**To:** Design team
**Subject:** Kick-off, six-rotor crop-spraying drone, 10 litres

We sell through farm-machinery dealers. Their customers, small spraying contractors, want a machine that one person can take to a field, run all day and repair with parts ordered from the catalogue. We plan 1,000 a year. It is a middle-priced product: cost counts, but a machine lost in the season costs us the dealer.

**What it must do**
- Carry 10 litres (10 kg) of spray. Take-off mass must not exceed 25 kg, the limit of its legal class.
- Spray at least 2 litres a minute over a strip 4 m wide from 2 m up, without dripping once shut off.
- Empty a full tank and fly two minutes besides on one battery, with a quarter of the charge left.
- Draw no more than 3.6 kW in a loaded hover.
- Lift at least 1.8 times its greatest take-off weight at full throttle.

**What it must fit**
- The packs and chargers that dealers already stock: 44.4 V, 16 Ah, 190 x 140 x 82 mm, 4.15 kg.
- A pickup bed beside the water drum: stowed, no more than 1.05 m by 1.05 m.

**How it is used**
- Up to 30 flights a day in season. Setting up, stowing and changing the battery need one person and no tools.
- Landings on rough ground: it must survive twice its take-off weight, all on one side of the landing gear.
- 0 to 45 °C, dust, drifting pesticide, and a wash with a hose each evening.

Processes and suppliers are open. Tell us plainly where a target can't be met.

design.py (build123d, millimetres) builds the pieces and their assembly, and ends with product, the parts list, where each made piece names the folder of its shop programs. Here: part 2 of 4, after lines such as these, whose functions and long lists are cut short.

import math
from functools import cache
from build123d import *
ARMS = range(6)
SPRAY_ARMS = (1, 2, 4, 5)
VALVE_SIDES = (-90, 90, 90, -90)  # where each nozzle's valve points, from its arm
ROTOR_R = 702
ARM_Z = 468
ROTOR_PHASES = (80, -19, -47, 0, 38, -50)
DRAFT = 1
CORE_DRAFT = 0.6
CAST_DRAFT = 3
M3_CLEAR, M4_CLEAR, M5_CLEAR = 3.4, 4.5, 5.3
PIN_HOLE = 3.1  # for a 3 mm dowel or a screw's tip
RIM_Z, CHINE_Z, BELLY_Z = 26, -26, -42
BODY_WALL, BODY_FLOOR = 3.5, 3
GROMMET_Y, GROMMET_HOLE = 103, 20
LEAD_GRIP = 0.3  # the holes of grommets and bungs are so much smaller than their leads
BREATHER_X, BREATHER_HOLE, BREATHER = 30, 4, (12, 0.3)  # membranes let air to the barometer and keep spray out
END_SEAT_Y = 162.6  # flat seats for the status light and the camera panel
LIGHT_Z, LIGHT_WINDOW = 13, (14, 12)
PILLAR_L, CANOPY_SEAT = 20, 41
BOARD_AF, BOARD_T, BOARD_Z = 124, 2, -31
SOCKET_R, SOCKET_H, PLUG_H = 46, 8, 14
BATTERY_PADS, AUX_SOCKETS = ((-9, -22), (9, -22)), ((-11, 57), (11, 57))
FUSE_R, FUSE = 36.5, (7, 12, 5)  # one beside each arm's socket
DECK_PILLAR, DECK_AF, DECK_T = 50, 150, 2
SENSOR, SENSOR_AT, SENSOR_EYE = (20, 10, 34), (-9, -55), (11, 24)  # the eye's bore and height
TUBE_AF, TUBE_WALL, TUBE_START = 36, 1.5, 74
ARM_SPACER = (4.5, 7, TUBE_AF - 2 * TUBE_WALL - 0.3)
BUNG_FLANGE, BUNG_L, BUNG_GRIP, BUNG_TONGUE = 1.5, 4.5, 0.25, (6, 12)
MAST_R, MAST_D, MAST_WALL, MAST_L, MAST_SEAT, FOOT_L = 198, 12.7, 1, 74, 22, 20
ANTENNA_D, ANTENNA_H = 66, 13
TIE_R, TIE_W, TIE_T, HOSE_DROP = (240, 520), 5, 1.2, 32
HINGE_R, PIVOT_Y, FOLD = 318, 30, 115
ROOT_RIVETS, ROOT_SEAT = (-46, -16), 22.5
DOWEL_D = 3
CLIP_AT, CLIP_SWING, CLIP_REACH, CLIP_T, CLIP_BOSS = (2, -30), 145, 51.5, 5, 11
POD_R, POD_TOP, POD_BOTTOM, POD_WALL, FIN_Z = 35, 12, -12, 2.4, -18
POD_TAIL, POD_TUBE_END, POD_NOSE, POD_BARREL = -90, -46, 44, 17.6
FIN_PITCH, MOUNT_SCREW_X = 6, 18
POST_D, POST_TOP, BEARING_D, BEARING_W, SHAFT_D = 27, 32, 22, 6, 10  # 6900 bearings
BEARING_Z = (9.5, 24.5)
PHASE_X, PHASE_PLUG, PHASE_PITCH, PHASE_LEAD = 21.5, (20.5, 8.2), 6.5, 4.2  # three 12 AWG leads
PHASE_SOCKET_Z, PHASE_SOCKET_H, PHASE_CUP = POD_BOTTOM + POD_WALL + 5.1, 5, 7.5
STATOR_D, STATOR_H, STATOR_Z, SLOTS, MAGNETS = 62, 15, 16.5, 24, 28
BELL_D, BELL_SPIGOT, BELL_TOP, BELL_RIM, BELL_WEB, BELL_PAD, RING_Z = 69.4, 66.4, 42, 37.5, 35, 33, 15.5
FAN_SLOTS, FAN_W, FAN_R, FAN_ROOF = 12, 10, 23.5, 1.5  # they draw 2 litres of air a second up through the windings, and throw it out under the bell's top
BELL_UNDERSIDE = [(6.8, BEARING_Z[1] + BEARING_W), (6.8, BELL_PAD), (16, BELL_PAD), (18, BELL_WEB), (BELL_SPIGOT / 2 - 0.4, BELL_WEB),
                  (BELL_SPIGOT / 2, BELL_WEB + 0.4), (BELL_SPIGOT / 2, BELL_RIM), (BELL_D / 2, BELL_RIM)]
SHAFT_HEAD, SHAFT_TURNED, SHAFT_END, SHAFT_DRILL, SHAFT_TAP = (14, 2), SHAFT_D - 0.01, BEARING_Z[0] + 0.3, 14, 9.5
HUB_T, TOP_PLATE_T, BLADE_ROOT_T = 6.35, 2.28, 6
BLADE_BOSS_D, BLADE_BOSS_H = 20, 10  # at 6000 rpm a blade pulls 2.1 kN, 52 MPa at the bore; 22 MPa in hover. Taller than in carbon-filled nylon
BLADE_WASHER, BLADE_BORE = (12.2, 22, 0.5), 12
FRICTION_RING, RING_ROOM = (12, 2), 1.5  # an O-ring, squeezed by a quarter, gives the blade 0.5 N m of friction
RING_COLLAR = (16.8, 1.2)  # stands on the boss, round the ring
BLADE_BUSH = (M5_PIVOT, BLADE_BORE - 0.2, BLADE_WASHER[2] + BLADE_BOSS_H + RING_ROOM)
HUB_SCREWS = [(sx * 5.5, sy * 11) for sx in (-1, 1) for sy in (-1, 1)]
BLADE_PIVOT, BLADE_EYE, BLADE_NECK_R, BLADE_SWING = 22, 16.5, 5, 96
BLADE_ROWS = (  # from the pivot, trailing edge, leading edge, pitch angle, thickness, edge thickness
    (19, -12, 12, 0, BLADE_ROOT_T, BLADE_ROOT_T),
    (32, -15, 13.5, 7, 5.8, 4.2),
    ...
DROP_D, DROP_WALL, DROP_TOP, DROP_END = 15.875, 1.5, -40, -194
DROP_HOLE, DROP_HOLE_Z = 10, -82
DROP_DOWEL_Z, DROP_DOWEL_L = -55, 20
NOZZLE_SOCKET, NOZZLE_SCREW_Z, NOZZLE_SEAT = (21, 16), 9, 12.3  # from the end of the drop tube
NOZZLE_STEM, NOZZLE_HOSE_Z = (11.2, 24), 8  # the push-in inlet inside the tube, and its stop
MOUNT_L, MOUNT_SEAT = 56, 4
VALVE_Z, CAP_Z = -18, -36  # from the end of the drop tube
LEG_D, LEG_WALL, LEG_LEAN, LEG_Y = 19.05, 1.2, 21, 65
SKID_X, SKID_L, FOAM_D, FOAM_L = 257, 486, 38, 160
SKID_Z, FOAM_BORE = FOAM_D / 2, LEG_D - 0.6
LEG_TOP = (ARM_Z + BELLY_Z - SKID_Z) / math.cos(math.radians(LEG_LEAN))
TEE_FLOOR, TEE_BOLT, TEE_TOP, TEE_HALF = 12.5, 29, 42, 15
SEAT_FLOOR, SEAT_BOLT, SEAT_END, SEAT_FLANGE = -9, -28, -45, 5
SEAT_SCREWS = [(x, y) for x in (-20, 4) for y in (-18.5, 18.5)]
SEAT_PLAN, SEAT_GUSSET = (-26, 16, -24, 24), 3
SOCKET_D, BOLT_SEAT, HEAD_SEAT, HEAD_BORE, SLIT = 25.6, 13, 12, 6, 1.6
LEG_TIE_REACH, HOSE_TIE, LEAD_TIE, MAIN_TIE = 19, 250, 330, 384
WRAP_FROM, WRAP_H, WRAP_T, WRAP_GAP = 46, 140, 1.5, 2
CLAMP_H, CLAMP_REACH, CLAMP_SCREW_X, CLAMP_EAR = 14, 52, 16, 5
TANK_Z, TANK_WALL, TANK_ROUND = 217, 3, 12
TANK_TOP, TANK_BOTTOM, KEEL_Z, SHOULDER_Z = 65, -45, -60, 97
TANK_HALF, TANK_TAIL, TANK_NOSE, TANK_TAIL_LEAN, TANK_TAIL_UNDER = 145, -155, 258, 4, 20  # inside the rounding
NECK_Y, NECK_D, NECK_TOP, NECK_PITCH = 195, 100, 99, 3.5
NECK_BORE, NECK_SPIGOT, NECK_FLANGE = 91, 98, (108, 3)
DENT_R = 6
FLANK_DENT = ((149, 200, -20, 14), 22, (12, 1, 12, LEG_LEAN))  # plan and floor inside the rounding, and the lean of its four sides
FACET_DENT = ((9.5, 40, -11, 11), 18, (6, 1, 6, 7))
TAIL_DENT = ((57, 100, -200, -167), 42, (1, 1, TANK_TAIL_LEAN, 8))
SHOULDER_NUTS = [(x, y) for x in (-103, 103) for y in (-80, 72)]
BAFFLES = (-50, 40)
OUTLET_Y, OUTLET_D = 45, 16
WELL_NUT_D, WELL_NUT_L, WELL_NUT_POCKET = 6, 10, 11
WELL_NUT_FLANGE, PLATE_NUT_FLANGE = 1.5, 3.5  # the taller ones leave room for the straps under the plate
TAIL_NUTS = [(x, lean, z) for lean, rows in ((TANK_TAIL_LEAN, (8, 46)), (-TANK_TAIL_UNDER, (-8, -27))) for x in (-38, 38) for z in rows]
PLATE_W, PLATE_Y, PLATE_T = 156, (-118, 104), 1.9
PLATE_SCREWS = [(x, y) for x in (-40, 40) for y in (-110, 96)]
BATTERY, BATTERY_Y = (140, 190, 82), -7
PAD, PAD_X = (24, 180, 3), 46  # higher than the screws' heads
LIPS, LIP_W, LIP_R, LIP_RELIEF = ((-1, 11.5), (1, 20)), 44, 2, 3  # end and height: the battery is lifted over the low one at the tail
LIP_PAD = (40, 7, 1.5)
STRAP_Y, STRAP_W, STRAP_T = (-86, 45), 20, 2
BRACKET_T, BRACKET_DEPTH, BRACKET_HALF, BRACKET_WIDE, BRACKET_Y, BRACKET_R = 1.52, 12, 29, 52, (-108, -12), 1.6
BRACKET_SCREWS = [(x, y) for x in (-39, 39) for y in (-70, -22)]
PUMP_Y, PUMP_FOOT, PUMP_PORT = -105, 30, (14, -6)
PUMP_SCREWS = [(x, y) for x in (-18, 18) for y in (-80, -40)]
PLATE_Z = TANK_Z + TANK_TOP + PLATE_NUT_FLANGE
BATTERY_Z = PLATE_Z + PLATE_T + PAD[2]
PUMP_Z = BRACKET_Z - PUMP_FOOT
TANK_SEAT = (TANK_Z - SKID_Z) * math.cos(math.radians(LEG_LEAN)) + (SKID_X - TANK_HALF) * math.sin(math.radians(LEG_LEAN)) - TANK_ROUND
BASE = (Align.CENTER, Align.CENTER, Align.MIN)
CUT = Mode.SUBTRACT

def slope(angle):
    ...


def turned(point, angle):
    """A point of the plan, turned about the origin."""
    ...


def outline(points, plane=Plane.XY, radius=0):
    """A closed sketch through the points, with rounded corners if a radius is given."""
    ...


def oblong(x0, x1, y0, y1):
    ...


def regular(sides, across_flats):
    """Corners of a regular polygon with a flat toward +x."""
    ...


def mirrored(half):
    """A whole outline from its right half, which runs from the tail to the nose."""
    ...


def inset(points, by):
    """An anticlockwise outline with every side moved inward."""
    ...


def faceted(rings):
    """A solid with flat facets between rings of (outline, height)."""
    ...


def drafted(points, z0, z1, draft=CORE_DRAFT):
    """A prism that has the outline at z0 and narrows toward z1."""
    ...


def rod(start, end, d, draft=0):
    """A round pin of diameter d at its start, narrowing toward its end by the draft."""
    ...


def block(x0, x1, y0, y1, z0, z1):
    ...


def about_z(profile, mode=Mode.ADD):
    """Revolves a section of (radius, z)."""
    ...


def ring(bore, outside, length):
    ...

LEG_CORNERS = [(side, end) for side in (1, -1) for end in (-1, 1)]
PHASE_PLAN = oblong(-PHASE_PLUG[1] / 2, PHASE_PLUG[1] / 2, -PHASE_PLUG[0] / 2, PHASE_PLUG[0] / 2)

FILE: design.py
def make_rotor_shaft():
    """It ends short of the lower bearing's face, so that the end screw draws inner rings, spacer and bell tight against the shaft's head."""
    r, (head, high), end = SHAFT_TURNED / 2, SHAFT_HEAD, SHAFT_END
    with BuildPart() as shaft:
        about_z([(0, end), (r - 0.4, end), (r, end + 0.4), (r, BELL_TOP),
                 (head / 2, BELL_TOP), (head / 2, BELL_TOP + high - 0.3), (head / 2 - 0.3, BELL_TOP + high), (0, BELL_TOP + high)])
        about_z([(0, end), (2, end), (2, end + SHAFT_TAP), (1.65, end + SHAFT_TAP), (1.65, end + SHAFT_DRILL - 1), (0, end + SHAFT_DRILL)], CUT)  # M4
    return shaft.part


def make_bell():
    r, seat = SHAFT_D / 2, BEARING_Z[1] + BEARING_W
    with BuildPart() as bell:
        about_z([(r, seat), *BELL_UNDERSIDE, (BELL_D / 2, BELL_TOP - 0.8), (BELL_D / 2 - 0.8, BELL_TOP), (r + 0.5, BELL_TOP), (r, BELL_TOP - 0.5)])
        with Locations(*HUB_SCREWS):
            Hole(1.5)
        # The vanes that stand between these slots are a centrifugal fan, which works either way round
        with BuildSketch(Plane.XY.offset(BELL_TOP - FAN_ROOF)):
            with PolarLocations(FAN_R + FAN_W, FAN_SLOTS):
                SlotCenterToCenter(2 * FAN_W, FAN_W)
        extrude(amount=BELL_WEB - BELL_TOP, mode=CUT)
    return bell.part


HUB_WAIST, HUB_END, HUB_CORNER = 15.5, 11, 3
HUB_PLAN = mirrored([(9, -HUB_WAIST), (BLADE_PIVOT + HUB_END - 4, -HUB_END), (BLADE_PIVOT + HUB_END, 5 - HUB_END), (BLADE_PIVOT + HUB_END, HUB_END - 5), (BLADE_PIVOT + HUB_END - 4, HUB_END), (9, HUB_WAIST)])
HUB_BORE, TOP_PLATE_BORE = SHAFT_HEAD[0] + 0.2, 8


def make_propeller_hub():
    with BuildPart() as hub:
        extrude(outline(HUB_PLAN, radius=HUB_CORNER), HUB_T)
        Hole(HUB_BORE / 2)
        with Locations(*HUB_SCREWS):
            Hole(M3_CLEAR / 2)
        with Locations((-BLADE_PIVOT, 0), (BLADE_PIVOT, 0)):
            Hole(2.5)
    return hub.part


def make_propeller_plate():
    with BuildPart() as plate:
        extrude(outline(HUB_PLAN, radius=HUB_CORNER), TOP_PLATE_T)
        Hole(TOP_PLATE_BORE / 2)
        with Locations(*HUB_SCREWS):
            Hole(M3_CLEAR / 2)
        with Locations((-BLADE_PIVOT, 0), (BLADE_PIVOT, 0)):
            Hole(M5_CLEAR / 2)
    return plate.part


def make_blade_bush():
    """Clamped between hub and plate by the blade's bolt; the blade turns on it."""
    return ring(*BLADE_BUSH)


def blade_section(x, trailing, leading, pitch, thick, edge):
    """A cambered aerofoil across x, with a land at each edge."""
    stations = ((0, 0), (0.2, 0.42), (0.45, 0.85), (0.68, 1), (0.88, 0.72), (1, 0))
    skins = []
    for side, share in ((1, 1.1), (-1, -0.1)):
        ys = [(trailing + (leading - trailing) * u, hump) for u, hump in stations]
        skins.append([Vector(x, y, y * slope(pitch) + side * (edge / 2 + share * hump * (thick - edge))) for y, hump in ys])
    top, under = skins
    curves = [Edge.make_spline(points, parameters=[u for u, _ in stations]) for points in skins]
    return Face(Wire([curves[0], Edge.make_line(top[-1], under[-1]), curves[1], Edge.make_line(under[0], top[0])]))


@cache
def make_blade_ccw():
    """23 x 8.8 inch; blades are paired by mass and balanced."""
    (neck, trailing, leading, *_), (seat, high), r, top = BLADE_ROWS[0], RING_COLLAR, BLADE_BOSS_D / 2, BLADE_BOSS_H / 2
    with BuildPart() as blade:
        loft([blade_section(*row) for row in BLADE_ROWS])
        with BuildSketch() as eye:
            Circle(BLADE_EYE)
            Rectangle(neck, leading - trailing, align=(Align.MIN, Align.CENTER))
            fillet([v for v in eye.vertices() if 0 < v.X < BLADE_EYE], BLADE_NECK_R)
        extrude(amount=BLADE_ROOT_T / 2, both=True)
        about_z([(0, -top), (r - 0.2, -top), (r, 0), (r - 0.3, top + high), (seat / 2 + 0.2, top + high), (seat / 2, top), (0, top)])
        Hole(BLADE_BORE / 2)
    return blade.part


def make_blade_cw():
    with BuildPart() as blade:
        add(make_blade_ccw())
        mirror(about=Plane.XZ, mode=Mode.REPLACE)
    return blade.part


# ---------------------------------------------------------------- Nozzle drop


def mount_moulding():
    """A hollow cone under the pod, z = 0 at its rim, with a socket for the drop tube."""
    floor, r = DROP_TOP - FIN_Z, DROP_D / 2 + 0.03
    screws = (-MOUNT_SCREW_X, MOUNT_SCREW_X)
    skin = [(0, 0), (24, 0), (23.9, -3), (11, -17), (10.4, -MOUNT_L), (0, -MOUNT_L)]
    with BuildPart() as mount:
        about_z(skin)
        about_z([(0, 0), (21.4, 0), (21.3, -2), (8.5, -15.8), (8.4, floor + 2.6), (0, floor + 2.6)], CUT)
        add([rod((x, 0, -16), (x, 0, 0), 10.8, DRAFT) for x in screws])
        about_z(skin, Mode.INTERSECT)
        add([rod((x, 0, -MOUNT_SEAT), (x, 0, -MOUNT_L), 6.4, -CORE_DRAFT) for x in screws], mode=CUT)
        add([rod((x, 0, 0), (x, 0, -MOUNT_SEAT), M3_CLEAR) for x in screws], mode=CUT)
        add(rod((0, 0, floor), (0, 0, -MOUNT_L), 2 * r, -CORE_DRAFT), mode=CUT)
    return mount.part


def make_nozzle_mount():
    """A dowel turns the drop tube's holes along the arm."""
    with BuildPart() as mount:
        add(mount_moulding())
        add(rod((-DROP_D, 0, DROP_DOWEL_Z - FIN_Z), (DROP_D, 0, DROP_DOWEL_Z - FIN_Z), PIN_HOLE), mode=CUT)
    return mount.part


def make_drop_tube():
    """The hose enters at its side and runs down inside it. The cross holes take the nozzle's screw and the mount's dowel."""
    with BuildPart() as tube:
        add(ring(DROP_D - 2 * DROP_WALL, DROP_D, DROP_TOP - DROP_END))
        add(rod((0, 0, DROP_HOLE_Z - DROP_END), (-DROP_D, 0, DROP_HOLE_Z - DROP_END), DROP_HOLE), mode=CUT)
        add([rod((-DROP_D, 0, z), (DROP_D, 0, z), PIN_HOLE) for z in (NOZZLE_SCREW_Z, DROP_DOWEL_Z - DROP_END)], mode=CUT)
    return tube.part


# ---------------------------------------------------------------- Landing gear

SEAT_FACE = Plane.XY.rotated((0, LEG_LEAN, 0))  # the body's underside, seen from the leg


def slit(mouth, end, start=-SOCKET_D):
    """Parts a leg's socket from y = start, so that its cross bolt clamps the leg."""
    return drafted(oblong(-SLIT / 2, SLIT / 2, start, SOCKET_D), mouth, end)


def make_leg_seat():
    """z runs up the leg; the origin lies in the body's underside. The socket is slit on one side only, so that it bends as one section."""
    with BuildPart() as seat:
        add(drafted(oblong(*SEAT_PLAN), 12, -14, DRAFT))
        split(bisect_by=SEAT_FACE.offset(-SEAT_FLANGE), keep=Keep.TOP)
        add(rod((0, 0, 10), (0, 0, SEAT_END), SOCKET_D + 0.6, CORE_DRAFT))
        reach = BOLT_SEAT + (10 - SEAT_BOLT) * slope(CORE_DRAFT)
        add(drafted(oblong(-reach, reach, -4.8, 4.8), 10, SEAT_BOLT - 6))
        root = -SEAT_PLAN[0] - 1  # a gusset props the flange's inner edge
        add(faceted([(oblong(-root, 0, -SEAT_GUSSET / 2 - 0.3, SEAT_GUSSET / 2 + 0.3), 10), (oblong(1 - root, 0, -SEAT_GUSSET / 2 - 0.2, SEAT_GUSSET / 2 + 0.2), 3),
                     (oblong(-BOLT_SEAT, 0, -SEAT_GUSSET / 2 + 0.2, SEAT_GUSSET / 2 - 0.2), SEAT_BOLT + 8)]))
        split(bisect_by=SEAT_FACE, keep=Keep.BOTTOM)
        add([rod((0, 0, SEAT_FLOOR), (0, 0, SEAT_END), LEG_D + 0.06, -CORE_DRAFT), rod((0, 0, SEAT_FLOOR), (0, 0, 12), LEG_D - 2.4, -DRAFT)], mode=CUT)
        add([rod((x, y, 1), (x, y, -SEAT_FLANGE - 0.5), M4_CLEAR).moved(SEAT_FACE.location) for x, y in SEAT_SCREWS], mode=CUT)
        add([rod((-20, 0, SEAT_BOLT), (20, 0, SEAT_BOLT), M3_CLEAR), rod((HEAD_SEAT, 0, SEAT_BOLT), (20, 0, SEAT_BOLT), HEAD_BORE), slit(SEAT_END, SEAT_FLOOR - 7, 0)], mode=CUT)
    return seat.part


LEG_L = LEG_TOP + SEAT_FLOOR - TEE_FLOOR
LEG_HOLES = (TEE_BOLT - TEE_FLOOR, LEG_TOP + SEAT_BOLT - TEE_FLOOR)


def make_leg():
    with BuildPart() as leg:
        add(ring(LEG_D - 2 * LEG_WALL, LEG_D, LEG_L))
        add([rod((-LEG_D, 0, z), (LEG_D, 0, z), M3_CLEAR) for z in LEG_HOLES], mode=CUT)
    return leg.part


def make_skid():
    with BuildPart() as skid:
        add(ring(LEG_D - 2 * LEG_WALL, LEG_D, SKID_L))
        add([rod((-LEG_D, 0, SKID_L / 2 + y), (LEG_D, 0, SKID_L / 2 + y), M3_CLEAR) for y in (-LEG_Y, LEG_Y)], mode=CUT)
    return skid.part


def tee_bores():
    """The leg's socket, cored out down to the skid's barrel, and the two halves of that barrel's bore."""
    coring = rod((0, 0, TEE_FLOOR), (0, 0, 0), LEG_D - 1.8, DRAFT).cut(rod((0, -TEE_HALF, 0), (0, TEE_HALF, 0), SOCKET_D - 1.4))
    socket = rod((0, 0, TEE_FLOOR), (0, 0, TEE_TOP), LEG_D + 0.06, -CORE_DRAFT).fuse(coring, slit(TEE_TOP, TEE_FLOOR + 3))
    return [socket, *[rod((0, 0, 0), (0, y, 0), LEG_D + 0.06, -CORE_DRAFT) for y in (TEE_HALF, -TEE_HALF)]]


def make_skid_tee():
    """z runs up the leg and y along the skid."""
    with BuildPart() as tee:
        add([rod((0, -TEE_HALF, 0), (0, TEE_HALF, 0), SOCKET_D), rod((0, 0, 0), (0, 0, TEE_TOP), SOCKET_D - 0.4)])
        add([rod((0, 0, z), (x, 0, z), 9, DRAFT) for x in (-BOLT_SEAT, BOLT_SEAT) for z in (0, TEE_BOLT)])
        add(tee_bores(), mode=CUT)
        add([rod((x, 0, z), (20, 0, z), d) for x, d in ((-20, M3_CLEAR), (HEAD_SEAT, HEAD_BORE)) for z in (0, TEE_BOLT)], mode=CUT)
    return tee.part


def make_skid_foam():
    return ring(FOAM_BORE, FOAM_D, FOAM_L)


def make_leg_panel():
    """A white sheet wrapped round both legs of one side, with its seam on the inside."""
    with BuildPart() as panel:
        with BuildSketch():
            SlotCenterToCenter(2 * LEG_Y, LEG_D + 0.1 + 2 * WRAP_T, rotation=90)
            SlotCenterToCenter(2 * LEG_Y, LEG_D + 0.1, rotation=90, mode=CUT)
            Rectangle(LEG_D, WRAP_GAP, align=(Align.MAX, Align.CENTER), mode=CUT)
        extrude(amount=WRAP_H)
    return panel.part


def make_tank_clamp():
    """A slit collar on the leg with a paddle that the tank lies on; z = 0 is its top."""
    tip = -CLAMP_REACH - 9
    ear = CLAMP_EAR + CLAMP_H / 2 * slope(CORE_DRAFT)
    with BuildPart() as clamp:
        add(drafted([(tip, -8), (-4, -11.5), (-4, 11.5), (tip, 8)], 0, -CLAMP_H, DRAFT))
        extrude(outline([(tip - 1, -5), (-14, -CLAMP_H), (-14, -CLAMP_H - 1), (tip - 1, -CLAMP_H - 1)], Plane.XZ), 15, both=True, mode=CUT)
        add(drafted([(tip - 1, -5.2), (-12, -8.2), (-12, 8.2), (tip - 1, 5.2)], -4, -CLAMP_H - 1, -DRAFT), mode=CUT)
        add(rod((0, 0, 0), (0, 0, -CLAMP_H), SOCKET_D, DRAFT))
        add(drafted(oblong(8, CLAMP_SCREW_X + 5, -ear, ear), 0, -CLAMP_H))
        add(rod((0, 0, 0), (0, 0, -CLAMP_H), LEG_D), mode=CUT)
        add(drafted(oblong(5, CLAMP_SCREW_X + 7, -0.8, 0.8), 0, -CLAMP_H, -CORE_DRAFT), mode=CUT)
        add([rod((CLAMP_SCREW_X, -8, -CLAMP_H / 2), (CLAMP_SCREW_X, 8, -CLAMP_H / 2), M3_CLEAR), rod((-CLAMP_REACH, 0, 0), (-CLAMP_REACH, 0, -5), M4_CLEAR)], mode=CUT)
        # The flanges of the tank's nuts slide in through a groove
        add(drafted(oblong(-CLAMP_REACH - 5, -CLAMP_REACH + 5, -15, 15), 0, -WELL_NUT_FLANGE, DRAFT), mode=CUT)
    return clamp.part


# ---------------------------------------------------------------- Tank


def on_leg(side, end, station):
    """The place on a leg so far above its skid: z up the leg, x outward."""
    return Rot(0, 0, 90 - 90 * side) * Pos(SKID_X, end * LEG_Y, SKID_Z) * Rot(0, -LEG_LEAN, 0) * Pos(0, 0, station)


def cushion(plan, z, leans, heights, radius):
    """A convex block with every edge rounded. Its core has the plan at z; each side leans in by (above, below) degrees up to the two heights."""
    core = block(-300, 300, -300, 300, min(heights), max(heights))
    for a, b, (above, below) in zip(plan, [*plan[1:], plan[0]], leans):
        out = Vector(b[1] - a[1], a[0] - b[0]).normalized()
        for lean in (above, -below):
            if lean:
                core = core.split(Plane((*a, z), z_dir=out + Vector(0, 0, slope(lean))), Keep.BOTTOM)
    return core.offset_3d([], radius)


@cache
def tank_form(wall):
    """The tank's skin, or with a wall the room for its ten litres."""
    hull = mirrored([(68, TANK_TAIL), (TANK_HALF, -100), (TANK_HALF, 140), (54, TANK_NOSE)])
    flank = [(14, 38), (LEG_LEAN, 90 - LEG_LEAN), (14, 50)]
    r, low = TANK_ROUND - wall, 8 - wall
    with BuildPart() as form:
        add(cushion(hull, 0, [*flank, (5, 62), *flank[::-1], (TANK_TAIL_LEAN, TANK_TAIL_UNDER)], (TANK_BOTTOM + TANK_ROUND, TANK_TOP - TANK_ROUND), r))
        add(cushion(oblong(-66, 66, -143, 92), -24, [(0, 14), (0, 36), (0, 40), (0, 36)], (KEEL_Z + 8, -24), low))
        # Four shoulders beside the battery
        for plan, leans in (([(81, -134), (132, -98), (132, -40), (81, -40)], (15, 22, 26, 14)), ([(81, 34), (132, 34), (132, 104), (81, 124)], (26, 22, 26, 14))):
            shoulder = cushion(plan, 40, [(lean, 0) for lean in leans], (40, SHOULDER_Z - 8), low)
            add([shoulder, shoulder.mirror(Plane.YZ)])
        # A recess in each flank, a wedge in each facet beside the tail, and a step at the tail's upper corners
        start, end = Vector(hull[0]), Vector(hull[1])
        facet = Plane((start + end) / 2, x_dir=(end - start).rotate(Axis.Z, -90), z_dir=(0, 0, 1)).location
        for (plan, z, leans), place in ((FLANK_DENT, Pos()), (FACET_DENT, facet), (TAIL_DENT, Pos())):
            dent = cushion(oblong(*plan), z, [(-lean, 0) for lean in leans], (z, TANK_TOP + 10), DENT_R + wall).moved(place)
            add([dent, dent.mirror(Plane.YZ)], mode=CUT)
        # The notch in the keel's tail, and two deep pockets that are baffles inside
        add(cushion(oblong(-14, 14, -190, -137), -40, [(0, -10)] * 4, (-80, -40), 8 + wall), mode=CUT)
        add([cushion(oblong(-42, 42, y - 1, y + 1), 10, [(-3, 0)] * 4, (10, 80), 6 + wall) for y in BAFFLES], mode=CUT)
    return form.part


# Where the inserts stand in the tank's wall, z outward: under the plate, over the pump, on the clamps, in the tail, on the shoulders
TANK_NUTS = [
    *[Pos(x, y, TANK_TOP) for x, y in PLATE_SCREWS],
    *[Pos(x, y, KEEL_Z) * Rot(180, 0, 0) for x, y in BRACKET_SCREWS],
    *[Pos(0, 0, -TANK_Z) * on_leg(*corner, TANK_SEAT) * Pos(-CLAMP_REACH, 0, 0) * Rot(180, 0, 0) for corner in LEG_CORNERS],
    *[Pos(0, TANK_TAIL, 0) * Rot(90 - lean, 0, 0) * Pos(x, z, TANK_ROUND) for x, lean, z in TAIL_NUTS],
    *[Pos(x, y, SHOULDER_Z) for x, y in SHOULDER_NUTS],
]


def tank_moulding():
    """Pins in the mould form a blind pocket for each insert, so that the wall stays unbroken."""
    r, under = WELL_NUT_D / 2 + TANK_WALL, -WELL_NUT_POCKET - TANK_WALL
    with BuildPart() as boss:
        about_z([(0, -1), (r, -1), (r, under), (0, under)])
        fillet(boss.edges().sort_by(Axis.Z)[0], TANK_WALL)
    with BuildPart() as tank:
        add(tank_form(0))
        add(tank_form(TANK_WALL), mode=CUT)
        add([boss.part.moved(place) for place in TANK_NUTS])
        add([rod((0, 0, 1), (0, 0, -WELL_NUT_POCKET), WELL_NUT_D).moved(place) for place in TANK_NUTS], mode=CUT)
    return tank.part


def make_tank():
    with BuildPart() as tank:
        add(tank_moulding())
        add(rod((0, OUTLET_Y, KEEL_Z - 1), (0, OUTLET_Y, KEEL_Z + TANK_WALL + 1), OUTLET_D), mode=CUT)
        add(rod((0, NECK_Y, TANK_TOP + 1), (0, NECK_Y, TANK_TOP - TANK_WALL - 1), NECK_SPIGOT + 0.1), mode=CUT)
    return tank.part


def neck_section():
    (flange, thick), high, r = NECK_FLANGE, NECK_TOP - TANK_TOP, NECK_D / 2
    return [(NECK_BORE / 2 + 0.5, -TANK_WALL), (NECK_SPIGOT / 2 - 0.3, -TANK_WALL), (NECK_SPIGOT / 2, 0), (flange / 2, 0), (flange / 2 - 0.1, thick), (r + 1, thick), (r, thick + 1),
            (r, high - 2), (r - 2, high), (NECK_BORE / 2, high)]


def make_filler_neck():
    """Spin-welded into the tank at z = 0, since a mould of two halves can't form its thread"""
    with BuildPart() as neck:
        about_z(neck_section())
    return neck.part


CAP_SKIRT, CAP_WALL, CAP_RECESS, CAP_GASKET_T, CAP_GAP, VENT_D = 18, 3, 0.6, 3, 2, 8
CAP_GASKET = (NECK_D - 12, NECK_D + 0.06)


def make_fill_cap():
    """z = 0 is the seat of its gasket."""
    r = NECK_D / 2
    with BuildPart() as cap:
        about_z([(0, CAP_WALL), (r + CAP_WALL - 2, CAP_WALL), (r + CAP_WALL, CAP_WALL - 2), (r + CAP_WALL + 0.4, -CAP_SKIRT), (0, -CAP_SKIRT)])
        add([drafted(oblong(r + 1, r + CAP_WALL + 2, -2, 2), -CAP_SKIRT, 0, DRAFT).moved(Rot(0, 0, 20 * k)) for k in range(18)])
        add([drafted(oblong(15, r - 1, -0.9, 0.9), CAP_WALL - 1, CAP_WALL + 1.5, DRAFT).moved(Rot(0, 0, 60 * k)) for k in range(6)])
        about_z([(0, CAP_RECESS), (CAP_GASKET[0] / 2 - 0.1, CAP_RECESS), (CAP_GASKET[0] / 2, 0), (r, 0), (r, 0.8 - CAP_SKIRT), (r + 0.8, -CAP_SKIRT), (0, -CAP_SKIRT)], CUT)
        Hole(VENT_D / 2)
    return cap.part


def make_cap_gasket():
    """Closed-cell polyethylene foam, which a hand squeezes by a third with about 100 N. It snaps in behind the cap's thread."""
    return ring(*CAP_GASKET, CAP_GASKET_T)


PLATE_PLAN, PLATE_CORNER = oblong(-PLATE_W / 2, PLATE_W / 2, *PLATE_Y), 10
STRAP_X = BATTERY[0] / 2 + STRAP_T / 2
PLATE_SLOTS = [  # from, to, width
    *[((s * 12, y), (s * 52, y + 22), 5) for s in (-1, 1) for y in range(-92, 60, 17)],
    *[((s * STRAP_X, y - STRAP_W / 2 - 1), (s * STRAP_X, y + STRAP_W / 2 + 1), 4) for s in (-1, 1) for y in STRAP_Y],
]


def lip_root(end):
    """Where the bend of a lip begins; the battery has half a millimetre of room at each end."""
    return BATTERY_Y + end * (BATTERY[1] / 2 + 0.5 + LIP_PAD[2] - LIP_R)


def battery_plate_floor():
    """What stays flat: slots, screw holes, and a relieved notch for each lip."""
    relief = (LIP_W + LIP_RELIEF) / 2
    with BuildSketch() as floor:
        add(outline(PLATE_PLAN, radius=PLATE_CORNER))
        reliefs = [((x, lip_root(end) - end), (x, lip_root(end) + 30 * end), LIP_RELIEF) for end, _ in LIPS for x in (-relief, relief)]
        for a, b, width in PLATE_SLOTS + reliefs:
            SlotCenterPoint(((a[0] + b[0]) / 2, (a[1] + b[1]) / 2), b, width, mode=CUT)
        add([outline(oblong(-relief, relief, *sorted((lip_root(end), lip_root(end) + 30 * end)))) for end, _ in LIPS], mode=CUT)
        with Locations(*PLATE_SCREWS):
            Circle(M4_CLEAR / 2, mode=CUT)
    return floor.sketch


def make_battery_plate():
    """A lip at each end keeps the strapped battery from sliding."""
    bend = LIP_R + PLATE_T
    with BuildPart() as plate:
        extrude(battery_plate_floor(), PLATE_T)
        for end, high in LIPS:
            with BuildSketch(Plane((0, lip_root(end), bend), x_dir=(0, end, 0), z_dir=(end, 0, 0))):
                Circle(bend)
                Circle(LIP_R, mode=CUT)
                Rectangle(bend, bend, align=(Align.MIN, Align.MAX), mode=Mode.INTERSECT)
                add(outline(oblong(LIP_R, bend, 0, high - bend)))
            extrude(amount=LIP_W / 2, both=True)
    return plate.part


PAD_PLAN = oblong(-PAD[0] / 2, PAD[0] / 2, -PAD[1] / 2, PAD[1] / 2)


def make_battery_pad():
    with BuildPart() as pad:
        extrude(outline(PAD_PLAN), PAD[2])
    return pad.part


LIP_PAD_PLAN = oblong(-LIP_PAD[0] / 2, LIP_PAD[0] / 2, -LIP_PAD[1] / 2, LIP_PAD[1] / 2)


def make_lip_pad():
    with BuildPart() as pad:
        extrude(outline(LIP_PAD_PLAN), LIP_PAD[2])
    return pad.part


def make_pump_bracket():
    """A hat section; z = 0 is the underside of its floor."""
    t, half, top = BRACKET_T, BRACKET_HALF, BRACKET_DEPTH
    section = mirrored([(half + t, 0), (half + t, top), (BRACKET_WIDE, top), (BRACKET_WIDE, top + t), (half, top + t), (half, t)])
    with BuildPart() as bracket:
        with BuildSketch(Plane.XZ.offset(-BRACKET_Y[1])) as sketch:
            Polygon(*section, align=None)
            for corners, radius in (([(half, t), (half + t, top)], BRACKET_R), ([(half + t, 0), (half, top + t)], BRACKET_R + t)):
                fillet([v for v in sketch.vertices() if any(math.dist((abs(v.X), v.Y), c) < 0.01 for c in corners)], radius)
        extrude(amount=BRACKET_Y[1] - BRACKET_Y[0])
        with Locations(*BRACKET_SCREWS, *PUMP_SCREWS):
            Hole(M4_CLEAR / 2)
    return bracket.part


# ---------------------------------------------------------------- Standard parts

CAP_HEADS = {3: (5.5, 3, 2.5), 4: (7, 4, 3), 5: (8.5, 5, 4)}  # ISO 4762: head, height, key
BUTTON_HEADS = {3: (5.7, 1.65, 2), 4: (7.6, 2.2, 2.5), 5: (9.5, 2.75, 3)}  # ISO 7380
LOCKNUTS = {3: (5.5, 2.4, 4), 4: (7, 3.2, 5), 5: (8, 4.7, 6.2)}  # ISO 10511: flats, hexagon, height


@cache
def make_cap_screw(d, length):
    head, high, key = CAP_HEADS[d]
    with BuildPart() as screw:
        about_z([(0, -length), (d / 2, -length), (d / 2, 0), (head / 2, 0), (head / 2, high), (0, high)])
        extrude(outline(regular(6, key), Plane.XY.offset(high)), -0.55 * high, mode=CUT)
    return screw.part


@cache
def make_button_screw(d, length):
    head, high, key = BUTTON_HEADS[d]
    with BuildPart() as screw:
        about_z([(0, -length), (d / 2, -length), (d / 2, 0), (head / 2, 0), (head / 2, 0.3 * high), (0.28 * head, high), (0, high)])
        extrude(outline(regular(6, key), Plane.XY.offset(high)), -0.6 * high, mode=CUT)
    return screw.part


@cache
def make_tapping_screw(length):
    with BuildPart() as screw:
        about_z([(0, -length), (0.3, -length), (1.45, 2.3 - length), (1.45, 0), (2.75, 0), (2.75, 1.4), (1.8, 2.4), (0, 2.4)])
        add(block(-1.3, 1.3, -0.3, 0.3, 1.2, 3).fuse(block(-0.3, 0.3, -1.3, 1.3, 1.2, 3)), mode=CUT)
    return screw.part


@cache
def make_locknut(d):
    flats, hexagon, high = LOCKNUTS[d]
    with BuildPart() as nut:
        extrude(outline([turned(p, 30) for p in regular(6, flats)]), hexagon)
        Cylinder(0.45 * flats, high, align=BASE)
        Hole(d / 2)
    return nut.part


def make_insert(d, outside, length):
    with BuildPart() as insert:
        about_z([(d / 2, 0), (outside / 2, 0), (outside / 2, -length), (d / 2, -length)])
    return insert.part


def make_arm_spacer():
    """Keeps an arm bolt from crushing the tube"""
    return ring(*ARM_SPACER)


def make_dowel(length):
    r = DOWEL_D / 2
    with BuildPart() as dowel:
        about_z([(0, 0), (r - 0.3, 0), (r, 0.3), (r, length - 0.3), (r - 0.3, length), (0, length)])
    return dowel.part

def make_rivet():
    """A blind rivet as set: its 10 mm shank passes 6 mm of root and tube, and bulges behind them."""
    grip = ROOT_SEAT - TUBE_AF / 2 + TUBE_WALL
    with BuildPart() as rivet:
        about_z([(1.6, 0), (3.2, 0), (3.2, 0.3), (2, 0.9), (0.9, 1), (0.9, -2), (0, -2), (0, -grip - 3), (1.6, -grip - 3), (2.2, -grip - 1.2), (2.2, -grip), (1.6, -grip)])
    return rivet.part


def make_canopy_pillar():
    with BuildPart() as pillar:
        extrude(outline(regular(6, 8)), PILLAR_L)
        Hole(2)
    return pillar.part


def make_deck_pillar():
    with BuildPart() as pillar:
        extrude(outline(regular(6, 5.5)), DECK_PILLAR)
        add(rod((0, 0, 0), (0, 0, -6), 3))
        add(rod((0, 0, DECK_PILLAR), (0, 0, DECK_PILLAR - 9), 3), mode=CUT)
    return pillar.part


def make_tank_nut(flange):
    """An insert with its collar on z = 0. Its shank has knurls and barbs 0.4 over the pocket, and holds about 1 kN"""
    with BuildPart() as nut:
        about_z([(2, flange), (4.5, flange), (4.5, 0), (WELL_NUT_D / 2, 0), (WELL_NUT_D / 2, -WELL_NUT_L), (2, -WELL_NUT_L)])
    return nut.part


def make_friction_ring():
    bore, cord = FRICTION_RING
    with BuildPart() as o_ring:
        Torus((bore + cord) / 2, cord / 2)
    return o_ring.part


def make_grommet(leads):
    """Closed but for a tight hole for each lead. It is slit, so that leads go in with their plugs on"""
    r = GROMMET_HOLE / 2
    with BuildPart() as grommet:
        about_z([(0, -1.5), (r + 0.9, -1.5), (r + 0.9, 0), (r, 0), (r, BODY_FLOOR), (r + 0.9, BODY_FLOOR), (r, BODY_FLOOR + 1.5), (0, BODY_FLOOR + 1.5)])
        for x, y, d in leads:
            with Locations((x, y)):
                Hole((d - LEAD_GRIP) / 2)
    return grommet.part


def make_breather():
    with BuildPart() as breather:
        Cylinder(BREATHER[0] / 2, BREATHER[1], align=BASE)
    return breather.part


def make_skid_plug():
    r = LEG_D / 2 - LEG_WALL + 0.25
    with BuildPart() as plug:
        about_z([(0, 0), (0, 3), (LEG_D / 2, 3), (LEG_D / 2, 0), (r, 0), (r, -9.5), (r - 1, -11), (6, -11), (6, 0)])
    return plug.part


def make_tie(across, reach, loop=8.2, sides=0):
    """A cable tie round a tube that runs along z, with a loop toward -y for a hose or for leads."""
    with BuildPart() as tie:
        with BuildSketch():
            for grow, mode in ((TIE_T, Mode.ADD), (0, CUT)):
                if sides:
                    add(outline(regular(sides, across + 2 * grow)), mode=mode)
                else:
                    Circle(across / 2 + grow, mode=mode)
                with Locations((0, -reach)):
                    Circle(loop / 2 + grow, mode=mode)
                if grow:
                    add(outline(oblong(-2.5, 2.5, -reach, 0)))
        extrude(amount=TIE_W / 2, both=True)
    return tie.part


# ---------------------------------------------------------------- Bought units of the drive


def make_stator():
    """Laminations with 24 teeth and their coils; z as in the pod."""
    r = STATOR_D / 2
    with BuildPart() as stator:
        with BuildSketch(Plane.XY.offset(STATOR_Z)):
            Circle(r)
            with PolarLocations(r - 5, SLOTS, start_angle=180 / SLOTS):
                Rectangle(12, 1.2, mode=CUT)
            Circle(POST_D / 2 + 0.03, mode=CUT)
        extrude(amount=STATOR_H)
        for z, way in ((STATOR_Z, -1), (STATOR_Z + STATOR_H, 1)):
            with BuildSketch(Plane.XY.offset(z)):
                with PolarLocations(r - 6.5, SLOTS):
                    Rectangle(9, 3.8)
            extrude(amount=2.5 * way)
    return stator.part


def make_magnet_ring():
    with BuildPart() as magnets:
        about_z([(BELL_SPIGOT / 2 + 0.02, RING_Z), (BELL_D / 2, RING_Z), (BELL_D / 2, BELL_RIM), (BELL_SPIGOT / 2 + 0.02, BELL_RIM)])
        with BuildSketch(Plane.XY.offset(STATOR_Z)):
            with PolarLocations(STATOR_D / 2 + 1.5, MAGNETS):
                Rectangle(2.2, 5.6)
        extrude(amount=STATOR_H)
    return magnets.part


def make_controller():
    """The motor controller's board: transistors below it on the cover, capacitors above"""
    floor = POD_BOTTOM + POD_WALL
    with BuildPart() as board:
        with BuildSketch(Plane.XY.offset(floor + 3.5)):
            Circle(29)
            Rectangle(56, 48, mode=Mode.INTERSECT)
        extrude(amount=1.6)
        add([block(x - 3, x + 3, y - 4, y + 4, floor, floor + 3.5) for x in (-9, 0, 9) for y in (-15, 15)])
        add([rod((-10, y, floor + 9.5), (10, y, floor + 9.5), 10) for y in (-17, 17)])
        add([block(-27, -18, -9, 9, floor + 5, floor + 10), block(-5, 5, -5, 5, floor + 5, floor + 7)])
    return board.part


def make_navigation_light():
    """A lens on the pod's nose, with a plug through the cover."""
    with BuildPart() as light:
        extrude(outline(oblong(POD_NOSE, POD_NOSE + 2.5, -15, 15), Plane.XY.offset(-10), 1), 9)
        add(drafted(oblong(POD_R, POD_NOSE + 1, -7.95, 7.95), POD_BOTTOM + 3.45, -1, -CAST_DRAFT))
    return light.part


# ---------------------------------------------------------------- Bought electrics


def make_socket(wide, thick, high=SOCKET_H):
    """The half of a keyed power connector whose nose enters the other; its terminals are at z = 0."""
    with BuildPart() as socket:
        extrude(outline(keyed(wide, thick)), high)
        extrude(outline(inset(keyed(wide, thick), 0.9), Plane.XY.offset(high)), 6)
    return socket.part


def make_plug(wide, thick, high=PLUG_H):
    with BuildPart() as plug:
        extrude(outline(keyed(wide, thick)), high)
        extrude(outline(inset(keyed(wide, thick), 0.92)), 6, mode=CUT)
    return plug.part


def keyed(wide, thick):
    """The outline of an XT connector: plus on the square side, minus on the bevelled one."""
    w, t = wide / 2, thick / 2
    return [(-t, -w), (t, -w), (t, w - 0.6 * t), (0.4 * t, w), (-0.4 * t, w), (-t, w - 0.6 * t)]


def make_phase_plug():
    """Soldered to the stator's three leads, and sealed into the pod's roof up to its flange. It enters the controller's socket as the cover is put on; z as in the pod"""
    bottom = PHASE_SOCKET_Z + PHASE_SOCKET_H
    with BuildPart() as plug:
        extrude(outline(PHASE_PLAN, Plane.XY.offset(bottom)), POD_TOP - bottom)
        extrude(outline(inset(PHASE_PLAN, -1), Plane.XY.offset(POD_TOP)), 1)
        extrude(outline(inset(keyed(*PHASE_PLUG), 0.92), Plane.XY.offset(bottom)), 6, mode=CUT)
        add([rod((0, y, PHASE_CUP), (0, y, POD_TOP + 1), PHASE_LEAD + 0.1) for y in (-PHASE_PITCH, 0, PHASE_PITCH)], mode=CUT)
    return plug.part


def make_arm_fuse():
    """Soldered to the board at z = 0 by its two end caps; it lies across the arm"""
    w, long, high = FUSE
    with BuildPart() as part:
        add(block(0.3 - w / 2, w / 2 - 0.3, -long / 2, long / 2, 0, high - 0.3))
        add([block(-w / 2, w / 2, *sorted((s * long / 2, s * (long / 2 - 2.5))), 0, high) for s in (-1, 1)])
    return part.part


def make_current_sensor():
    """A Hall sensor round the battery's plus lead, which runs along y"""
    (w, long, high), (bore, z) = SENSOR, SENSOR_EYE
    with BuildPart() as sensor:
        extrude(outline(oblong(-w / 2, w / 2, 0, high), Plane.XZ, 2), long / 2, both=True)
        add(rod((0, -long, z), (0, long, z), bore), mode=CUT)
    return sensor.part


LID_PORT_R, PORT_DEPTH, CONNECTOR_L = 20, 3, 48


def make_module(size, ports, lid_ports=0):
    """A cased module with a row of sockets in each end; the autopilot has one for each arm in its lid too."""
    w, long, high = size
    with BuildPart() as module:
        extrude(outline(oblong(-w / 2, w / 2, -long / 2, long / 2), radius=3), high)
        chamfer(module.edges().group_by(Axis.Z)[-1], 1)
        with Locations((0, -long / 2, high / 2), (0, long / 2, high / 2)):
            with GridLocations(9, 1, ports, 1):
                Box(7.6, 2 * PORT_DEPTH, 3, mode=CUT)
        if lid_ports:
            with Locations((0, 0, high)), PolarLocations(LID_PORT_R, lid_ports):
                Box(3, 7.6, 2 * PORT_DEPTH, mode=CUT)
    return module.part


def make_lead_connector():
    """A sealed plug and socket with a union nut, as mated; the lead enters at each end of z."""
    half = [(0, -CONNECTOR_L / 2), (4, -CONNECTOR_L / 2), (4.5, -16), (5.5, -14), (5.5, -6), (7, -5)]
    with BuildPart() as connector:
        about_z([*half, *[(r, -z) for r, z in reversed(half)]])
    return connector.part


def make_status_light():
    """Its back lies on z = 0, with a plug through the tail wall."""
    w, h = LIGHT_WINDOW
    with BuildPart() as light:
        add(drafted([(-8, -10.5), (8, -10.5), (13, 10.5), (-13, 10.5)], 0, 3.5, 20))
        add(rod((0, 0, 2), (0, 0, 5), 10))  # the button that frees the motors
        add(block(0.05 - w / 2, w / 2 - 0.05, 0.05 - h / 2, h / 2 - 0.05, -7, 0))
    return light.part


def make_antenna():
    """z = 0 is the top of the mast."""
    r = ANTENNA_D / 2
    with BuildPart() as antenna:
        about_z([(MAST_D / 2 + 0.03, -8), (9, -8), (10, 0), (r - 9, 1), (r, ANTENNA_H - 5), (r, ANTENNA_H - 1.5), (r - 2, ANTENNA_H), (0, ANTENNA_H + 1), (0, 0), (MAST_D / 2 + 0.03, 0)])
    return antenna.part


def make_battery():
    w, long, high = BATTERY
    with BuildPart() as battery:
        extrude(outline(oblong(-w / 2, w / 2, 0, high), Plane.XZ, 6), long / 2, both=True)
        chamfer(battery.edges().filter_by(Axis.Y, reverse=True), 2)
        extrude(outline(oblong(-42, 42, 16, 62), Plane.XZ.offset(long / 2), 10), 3)
    return battery.part


def make_battery_strap():
    """Goes round the battery and through the plate; z = 0 is the plate's underside."""
    w, top = BATTERY[0] / 2, BATTERY_Z - PLATE_Z + BATTERY[2]
    with BuildPart() as strap:
        for grow, mode in ((STRAP_T, Mode.ADD), (0, CUT)):
            with BuildSketch(Plane.XZ) as loop:
                Polygon(*oblong(-w - grow, w + grow, -grow, top + grow), align=None)
                fillet(loop.vertices().group_by(Axis.Y)[-1], 6 + grow)
            extrude(amount=STRAP_W / 2, both=True, mode=mode)
        add(block(-25, 25, -STRAP_W / 2 - 2, STRAP_W / 2 + 2, top + STRAP_T, top + STRAP_T + 3))
    return strap.part


# ---------------------------------------------------------------- Bought parts of the spray circuit


def make_nozzle_body():
    """The drop tube ends at z = 0; the anti-drip valve points to +x.

    The hose is drawn out of the tube's end and pushed into the inlet's collet. The nozzle then slides on without turning, and a screw's tip enters the tube.
    """
    (socket, deep), (stem, high), r = NOZZLE_SOCKET, NOZZLE_STEM, DROP_D / 2 + 0.06
    with BuildPart() as nozzle:
        about_z([(0, 0), (0, CAP_Z - 10), (8, CAP_Z - 10), (8, CAP_Z), (9.5, CAP_Z), (9.5, -3), (socket / 2, -2), (socket / 2, deep), (r + 0.5, deep), (r, deep - 0.5), (r, 0)])
        about_z([(0, 0), (stem / 2, 0), (stem / 2, high - 3), (4, high - 3), (4, high - 1.2), (stem / 2 - 0.4, high - 1.2), (stem / 2 - 0.4, high), (0, high)])
        add(rod((0, r + 0.5, NOZZLE_SCREW_Z), (0, NOZZLE_SEAT, NOZZLE_SCREW_Z), 8))
        add(rod((0, r - 1, NOZZLE_SCREW_Z), (0, NOZZLE_SEAT, NOZZLE_SCREW_Z), 3), mode=CUT)
        add([rod((0, 0, VALVE_Z), (12, 0, VALVE_Z), 17), rod((11, 0, VALVE_Z), (25, 0, VALVE_Z), 30), rod((25, 0, VALVE_Z), (36, 0, VALVE_Z), 18, 4)])
        add([rod((12, y, VALVE_Z + z), (24, y, VALVE_Z + z), 4) for y, z in (turned((14.6, 0), 45 * k) for k in range(8))])
        # In at the top, across the valve's chamber, and down to the tip
        add([rod((0, 0, high), (0, 0, NOZZLE_HOSE_Z), 6), rod((0, 0, high), (0, 0, VALVE_Z + 2), 4), rod((0, 0, VALVE_Z + 4), (16, 0, VALVE_Z + 4), 3.6), rod((14, 0, VALVE_Z), (20, 0, VALVE_Z), 20)], mode=CUT)
        add([rod((0, 0, VALVE_Z - 4), (16, 0, VALVE_Z - 4), 3.6), rod((0, 0, VALVE_Z - 2), (0, 0, CAP_Z - 10), 6)], mode=CUT)
    return nozzle.part


def make_nozzle_cap():
    """Bayonet cap with a flat-fan tip, whose slot runs along y; the bayonet locks it every 30 degrees."""
    with BuildPart() as cap:
        about_z([(8, 0), (13, 0), (13, -14), (10, -18), (9, -24), (5, -26), (0.6, -26), (0.6, -22), (3, -20), (3, -10), (8, -10)])
        add([block(s * 14 - 2.5, s * 14 + 2.5, -2, 2, -14, -1) for s in (-1, 1)])
        add(block(-0.7, 0.7, -10, 10, -27, -24.5), mode=CUT)
    return cap.part


FITTING_L, REDUCER_L, ELBOW_L, OUTLET_L, HOSE_STOP = 21, 17, 28, 38, 0.45  # a hose goes through collet and O-ring down to this share of a leg's length


def push_fit(way, length=FITTING_L, d=8):
    """One leg of a push-in fitting, from the origin."""
    tip = Vector(way) * length
    return [rod((0, 0, 0), tip * 0.4, d + 3), rod(tip * 0.35, tip * 0.85, d + 6.5), rod(tip * 0.8, tip, d + 4.5)]


def make_fitting(legs, length=FITTING_L):
    """Each leg has a direction and the size of its hose."""
    with BuildPart() as fitting:
        add([solid for way, d in legs for solid in push_fit(way, length, d)])
        add([rod(Vector(way) * -2, Vector(way) * length, d - 2 - 0.2 * k) for k, (way, d) in enumerate(legs)], mode=CUT)
        add([rod(Vector(way) * length * HOSE_STOP, Vector(way) * length, d) for way, d in legs], mode=CUT)
    return fitting.part


PUMP_L, PUMP_PORT_X, METER_L, ELBOW_REACH = 115, 40, 39, 16
METER_STOP = METER_L - FITTING_L * (1 - HOSE_STOP)


def make_pump():
    """The shaft runs along y from the face of the head."""
    y, z = PUMP_PORT
    with BuildPart() as pump:
        add([rod((0, 0, 0), (0, 30, 0), 54), rod((0, 30, 0), (0, 55, 0), 50), rod((0, 55, 0), (0, PUMP_L, 0), 48)])
        extrude(outline(oblong(-32, 32, -4, 23), Plane.XZ.offset(-3), 5), -24)
        add([rod((x, 1, h), (x, 4, h), 6) for x in (-26, 26) for h in (2, 17)])
        add(rod((-PUMP_PORT_X, y, z), (PUMP_PORT_X, y, z), 18))
        add(block(-24, 24, PUMP_SCREWS[0][1] - PUMP_Y - 7, PUMP_SCREWS[1][1] - PUMP_Y + 7, 12, PUMP_FOOT))
        add([rod((x, v - PUMP_Y, PUMP_FOOT), (x, v - PUMP_Y, PUMP_FOOT - 9), 4) for x, v in PUMP_SCREWS], mode=CUT)
        add([rod((-PUMP_PORT_X, y, z), (PUMP_PORT_X, y, z), 8), rod((0, 60, 0), (0, PUMP_L, 0), 41), rod((0, 34, 0), (0, 60, 0), 8.06)], mode=CUT)
        add([rod((s * PUMP_PORT_X, y, z), (s * (PUMP_PORT_X - 9), y, z), 12) for s in (-1, 1)], mode=CUT)
    return pump.part


def make_inlet_elbow():
    """Screws into the pump's inlet at x = 0; the hose comes from +y."""
    with BuildPart() as elbow:
        add([solid.moved(Pos(-ELBOW_REACH, 0, 0)) for solid in push_fit((0, 1, 0), ELBOW_L, 12)])
        add([rod((-ELBOW_REACH - 6, 0, 0), (0, 0, 0), 16), rod((0, 0, 0), (8, 0, 0), 12)])
        add([rod((-ELBOW_REACH - 3, 0, 0), (8, 0, 0), 8), *[rod((-ELBOW_REACH, y, 0), (-ELBOW_REACH, ELBOW_L, 0), d) for y, d in ((0, 7.6), (ELBOW_L * HOSE_STOP, 12))]], mode=CUT)
    return elbow.part


def make_pump_rotor():
    with BuildPart() as rotor:
        add([rod((0, 34.1, 0), (0, 62, 0), 8), rod((0, 60.1, 0), (0, PUMP_L + 3, 0), 40)])
        add([rod((x, PUMP_L - 3, z), (x, PUMP_L + 3, z), 8) for x, z in (turned((12, 0), 72 * k) for k in range(5))], mode=CUT)
    return rotor.part


def make_flow_meter():
    """Screws into the pump's outlet at x = 0, and ends in a push-in fitting."""
    with BuildPart() as meter:
        add([rod((-8, 0, 0), (0, 0, 0), 12), rod((0, 0, 0), (METER_STOP, 0, 0), 16), rod((14, 0, -11), (14, 0, 17), 25)])
        add([solid.moved(Pos(METER_L - FITTING_L, 0, 0)) for solid in push_fit((1, 0, 0))])
        add([rod((-8, 0, 0), (METER_L, 0, 0), 6), rod((METER_STOP, 0, 0), (METER_L, 0, 0), 8)], mode=CUT)
    return meter.part


STRAINER_Z = -16
STRAINER_PORT, STRAINER_STOP = (-OUTLET_L, 0, STRAINER_Z), (-OUTLET_L * HOSE_STOP, 0, STRAINER_Z)


def make_outlet():
    """Spin-welded into the keel at z = 0, with a strainer bowl and a push-in fitting."""
    r = OUTLET_D / 2
    with BuildPart() as outlet:
        about_z([(0, TANK_WALL), (r, TANK_WALL), (r, 0), (18, 0), (18, -3), (14, -4), (14, -25), (16, -25), (16, -31), (13, -32), (12, -44), (0, -44)])
        add([solid.moved(Pos(0, 0, STRAINER_Z)) for solid in push_fit((-1, 0, 0), OUTLET_L, 12)])
        about_z([(0, TANK_WALL), (r - 2, TANK_WALL), (r - 2, -6), (10.5, -7), (10, -41), (0, -41)], CUT)
        add([rod((0, 0, STRAINER_Z), STRAINER_PORT, 9), rod(STRAINER_STOP, STRAINER_PORT, 12)], mode=CUT)
    return outlet.part


def make_vent():
    """z = 0 is the top of the cap; a barb snaps in under it."""
    r, under = VENT_D / 2 + 0.4, CAP_RECESS - CAP_WALL
    with BuildPart() as vent:
        about_z([(0.8, 5), (12, 5), (13, 4), (13, 0), (r, 0), (r, under), (r + 0.5, under), (r - 1, -7), (0.8, -7)])
    return vent.part


# ---------------------------------------------------------------- Places

CENTRE = Pos(0, 0, ARM_Z)
FLIP = Rot(180, 0, 0)
ARM = [CENTRE * Rot(0, 0, 60 * k) for k in ARMS]
HINGE = [arm * Pos(HINGE_R, 0, 0) for arm in ARM]
CLIP = [hinge * Pos(*CLIP_AT, 0) for hinge in HINGE]
POD = [arm * Pos(ROTOR_R, 0, 0) for arm in ARM]
ROTOR = [POD[k] * Rot(0, 0, ROTOR_PHASES[k] - 60 * k) for k in ARMS]
BLADE = [rotor * Rot(0, 0, angle) * Pos(BLADE_PIVOT, 0, 0) for rotor in ROTOR for angle in (0, 180)]
DROP = [POD[k] for k in SPRAY_ARMS]
NOZZLE = [pod * Pos(0, 0, DROP_END) * Rot(0, 0, side) for pod, side in zip(DROP, VALVE_SIDES)]
TIP = [place * Pos(0, 0, CAP_Z) * Rot(0, 0, 90 - 60 * k - side) for place, k, side in zip(NOZZLE, SPRAY_ARMS, VALVE_SIDES)]  # every fan lies across the line of flight
REDUCER = [pod * Pos(-62, 0, -52) * Rot(0, 22, 0) for pod in DROP]
MAST = ARM[1] * Pos(MAST_R, 0, 0)
SEAT = [on_leg(*corner, LEG_TOP) for corner in LEG_CORNERS]
TEE = [on_leg(*corner, 0) for corner in LEG_CORNERS]
CLAMP = [on_leg(*corner, TANK_SEAT) for corner in LEG_CORNERS]
SKID = [on_leg(side, 0, 0) for side in (1, -1)]
SKID_END = [skid * Rot(-90 * end, 0, 0) for skid in SKID for end in (-1, 1)]
TANK = Pos(0, 0, TANK_Z)
CAP = TANK * Pos(0, NECK_Y, NECK_TOP + CAP_GAP)
PUMP = Pos(0, PUMP_Y, PUMP_Z)
METER = PUMP * Pos(PUMP_PORT_X, *PUMP_PORT)
ELBOW = PUMP * Pos(-PUMP_PORT_X, *PUMP_PORT)
OUTLET = TANK * Pos(0, OUTLET_Y, KEEL_Z)
BOARD_TOP = BOARD_Z + BOARD_T
DECK = CENTRE * Pos(0, 0, BOARD_TOP + DECK_PILLAR + DECK_T)
NOSE = CENTRE * Pos(0, END_SEAT_Y, 0) * Rot(-90, 0, 0)
SOCKETS = [arm * Pos(SOCKET_R, 0, BOARD_TOP) * Rot(0, 0, 180) for arm in ARM]  # each socket's bevelled side stands over its minus pad
AUX = [CENTRE * Pos(x, y, BOARD_TOP) * Rot(0, 0, turn) for (x, y), turn in zip(AUX_SOCKETS, (90, -90))]
CURRENT_SENSOR = CENTRE * Pos(*SENSOR_AT, BOARD_TOP)
SPLITTER = Pos(104, -140, 138) * Rot(90, 0, 0)
LEG_TEES = [Pos(side * 86, -97, 400) * Rot(0, 0, 90) for side in (1, -1)]
BATTERY_PLUG = Pos(-28, -184, 190) * Rot(0, 20, 0) * Rot(0, 0, 90)
MAIN_PLUG = Pos(-150, -90, 308) * Rot(0, LEG_LEAN, 0) * Rot(0, 0, 90)
CONNECTORS = [Pos(150, y, 163) * Rot(0, 15, 0) for y in (-32, -48)]  # pump, flow meter
LEG_TIES = [on_leg(1, -1, HOSE_TIE), on_leg(-1, 1, HOSE_TIE) * Rot(0, 0, 180), on_leg(1, -1, LEAD_TIE) * Rot(0, 0, 180)]
RELIEF_TIE, RELIEF_REACH = on_leg(-1, 1, MAIN_TIE) * Rot(0, 0, 180), 25
XT30, XT60, POWER_PLUG, POWER_PITCH = (10.2, 5.2), (15.8, 8.2), (23, 12), 10  # the power plug is one size over an XT90, for its current
RIVET_TURNS = (0, 90, 180, 270)
LEG_BOLTS = [*[seat * Pos(0, 0, SEAT_BOLT) for seat in SEAT], *[tee * Pos(0, 0, TEE_BOLT) for tee in TEE], *TEE]
PINCH = [*[clamp * Pos(CLAMP_SCREW_X, 0, -CLAMP_H / 2) for clamp in CLAMP], MAST * Pos(0, 0, -TUBE_AF / 2 - 8)]


def point(place, x=0, y=0, z=0):
    return [round(v, 3) for v in (place * Pos(x, y, z)).position]


def way(place, x, y, z):
    return [round(v, 6) for v in (place * Pos(x, y, z)).position - place.position]


def one(piece, k=0):
    return f"{piece}-{k + 1}"


def some(piece, count, k=0):
    """The k-th run of so many copies."""
    return [one(piece, count * k + i) for i in range(count)]


def tank_inserts():
    return [*some("Plate nut", len(PLATE_SCREWS)), *some("Tank nut", len(TANK_NUTS) - len(PLATE_SCREWS))]


def blade(i):
    """Arms 1, 3 and 5 turn clockwise, seen from above."""
    return one("Blade CCW" if i // 2 % 2 else "Blade CW", i // 4 * 2 + i % 2)


# ---------------------------------------------------------------- Cables and hoses


def cable(d, finish, *stops):
    """Through stops of (body, point) or (body, point, direction); a missing direction follows the neighbours."""
    points = [Vector(stop[1]) for stop in stops]
    through = []
    for k, stop in enumerate(stops):
        before, after = points[k] - points[max(k - 1, 0)], points[min(k + 1, len(stops) - 1)] - points[k]
        along = Vector(stop[2]) if len(stop) > 2 else sum((v.normalized() for v in (before, after) if v.length), Vector())
        through.append([stop[0], list(stop[1]), [round(v, 4) for v in along.normalized()]])
    return {"d": d, "finish": finish, "through": through}


def run(body, place, *points):
    """Stops on one body, from (x, y, z) or (x, y, z, dx, dy, dz) in a place."""
    return [(body, point(place, *p[:3]), *([way(place, *p[3:])] if p[3:] else [])) for p in points]


def slack(body, arm, angle, start, end, r):
    """Two loose turns inside a tube. Those on the two sides of a hinge give 70 mm, and the fold takes 51."""
    step = (end - start) / 8
    return run(body, arm, *[(start + step * i, *turned((r, 0), angle + 90 * i), step, *turned((0, r * math.pi / 2 * (0 < i < 8)), angle + 90 * i)) for i in range(9)])


def through_bung(k, lead):
    y, z, _ = lead
    return run("frame", ARM[k], *[(TUBE_START + x, y, z, 1, 0, 0) for x in (-BUNG_FLANGE - 0.5, BUNG_L + 0.5)])


def through_floor(end, lead, up=False):
    """Straight through a hole of the front (end 1) or rear grommet."""
    (x, y, _), heights = lead, (BELLY_Z + BODY_FLOOR + 2, BELLY_Z - 2)
    return run("frame", CENTRE, *[(x, end * GROMMET_Y + y, z, 0, 0, 1 if up else -1) for z in sorted(heights, reverse=not up)])


def pushed_in(body, place, leg, length=FITTING_L, last=False):
    """A hose's first or last stretch, between the stop and the mouth of a push-in fitting."""
    return run(body, place, *[(*(Vector(leg) * length * share), *(Vector(leg) * (-1 if last else 1))) for share in sorted((HOSE_STOP, 1), reverse=last)])
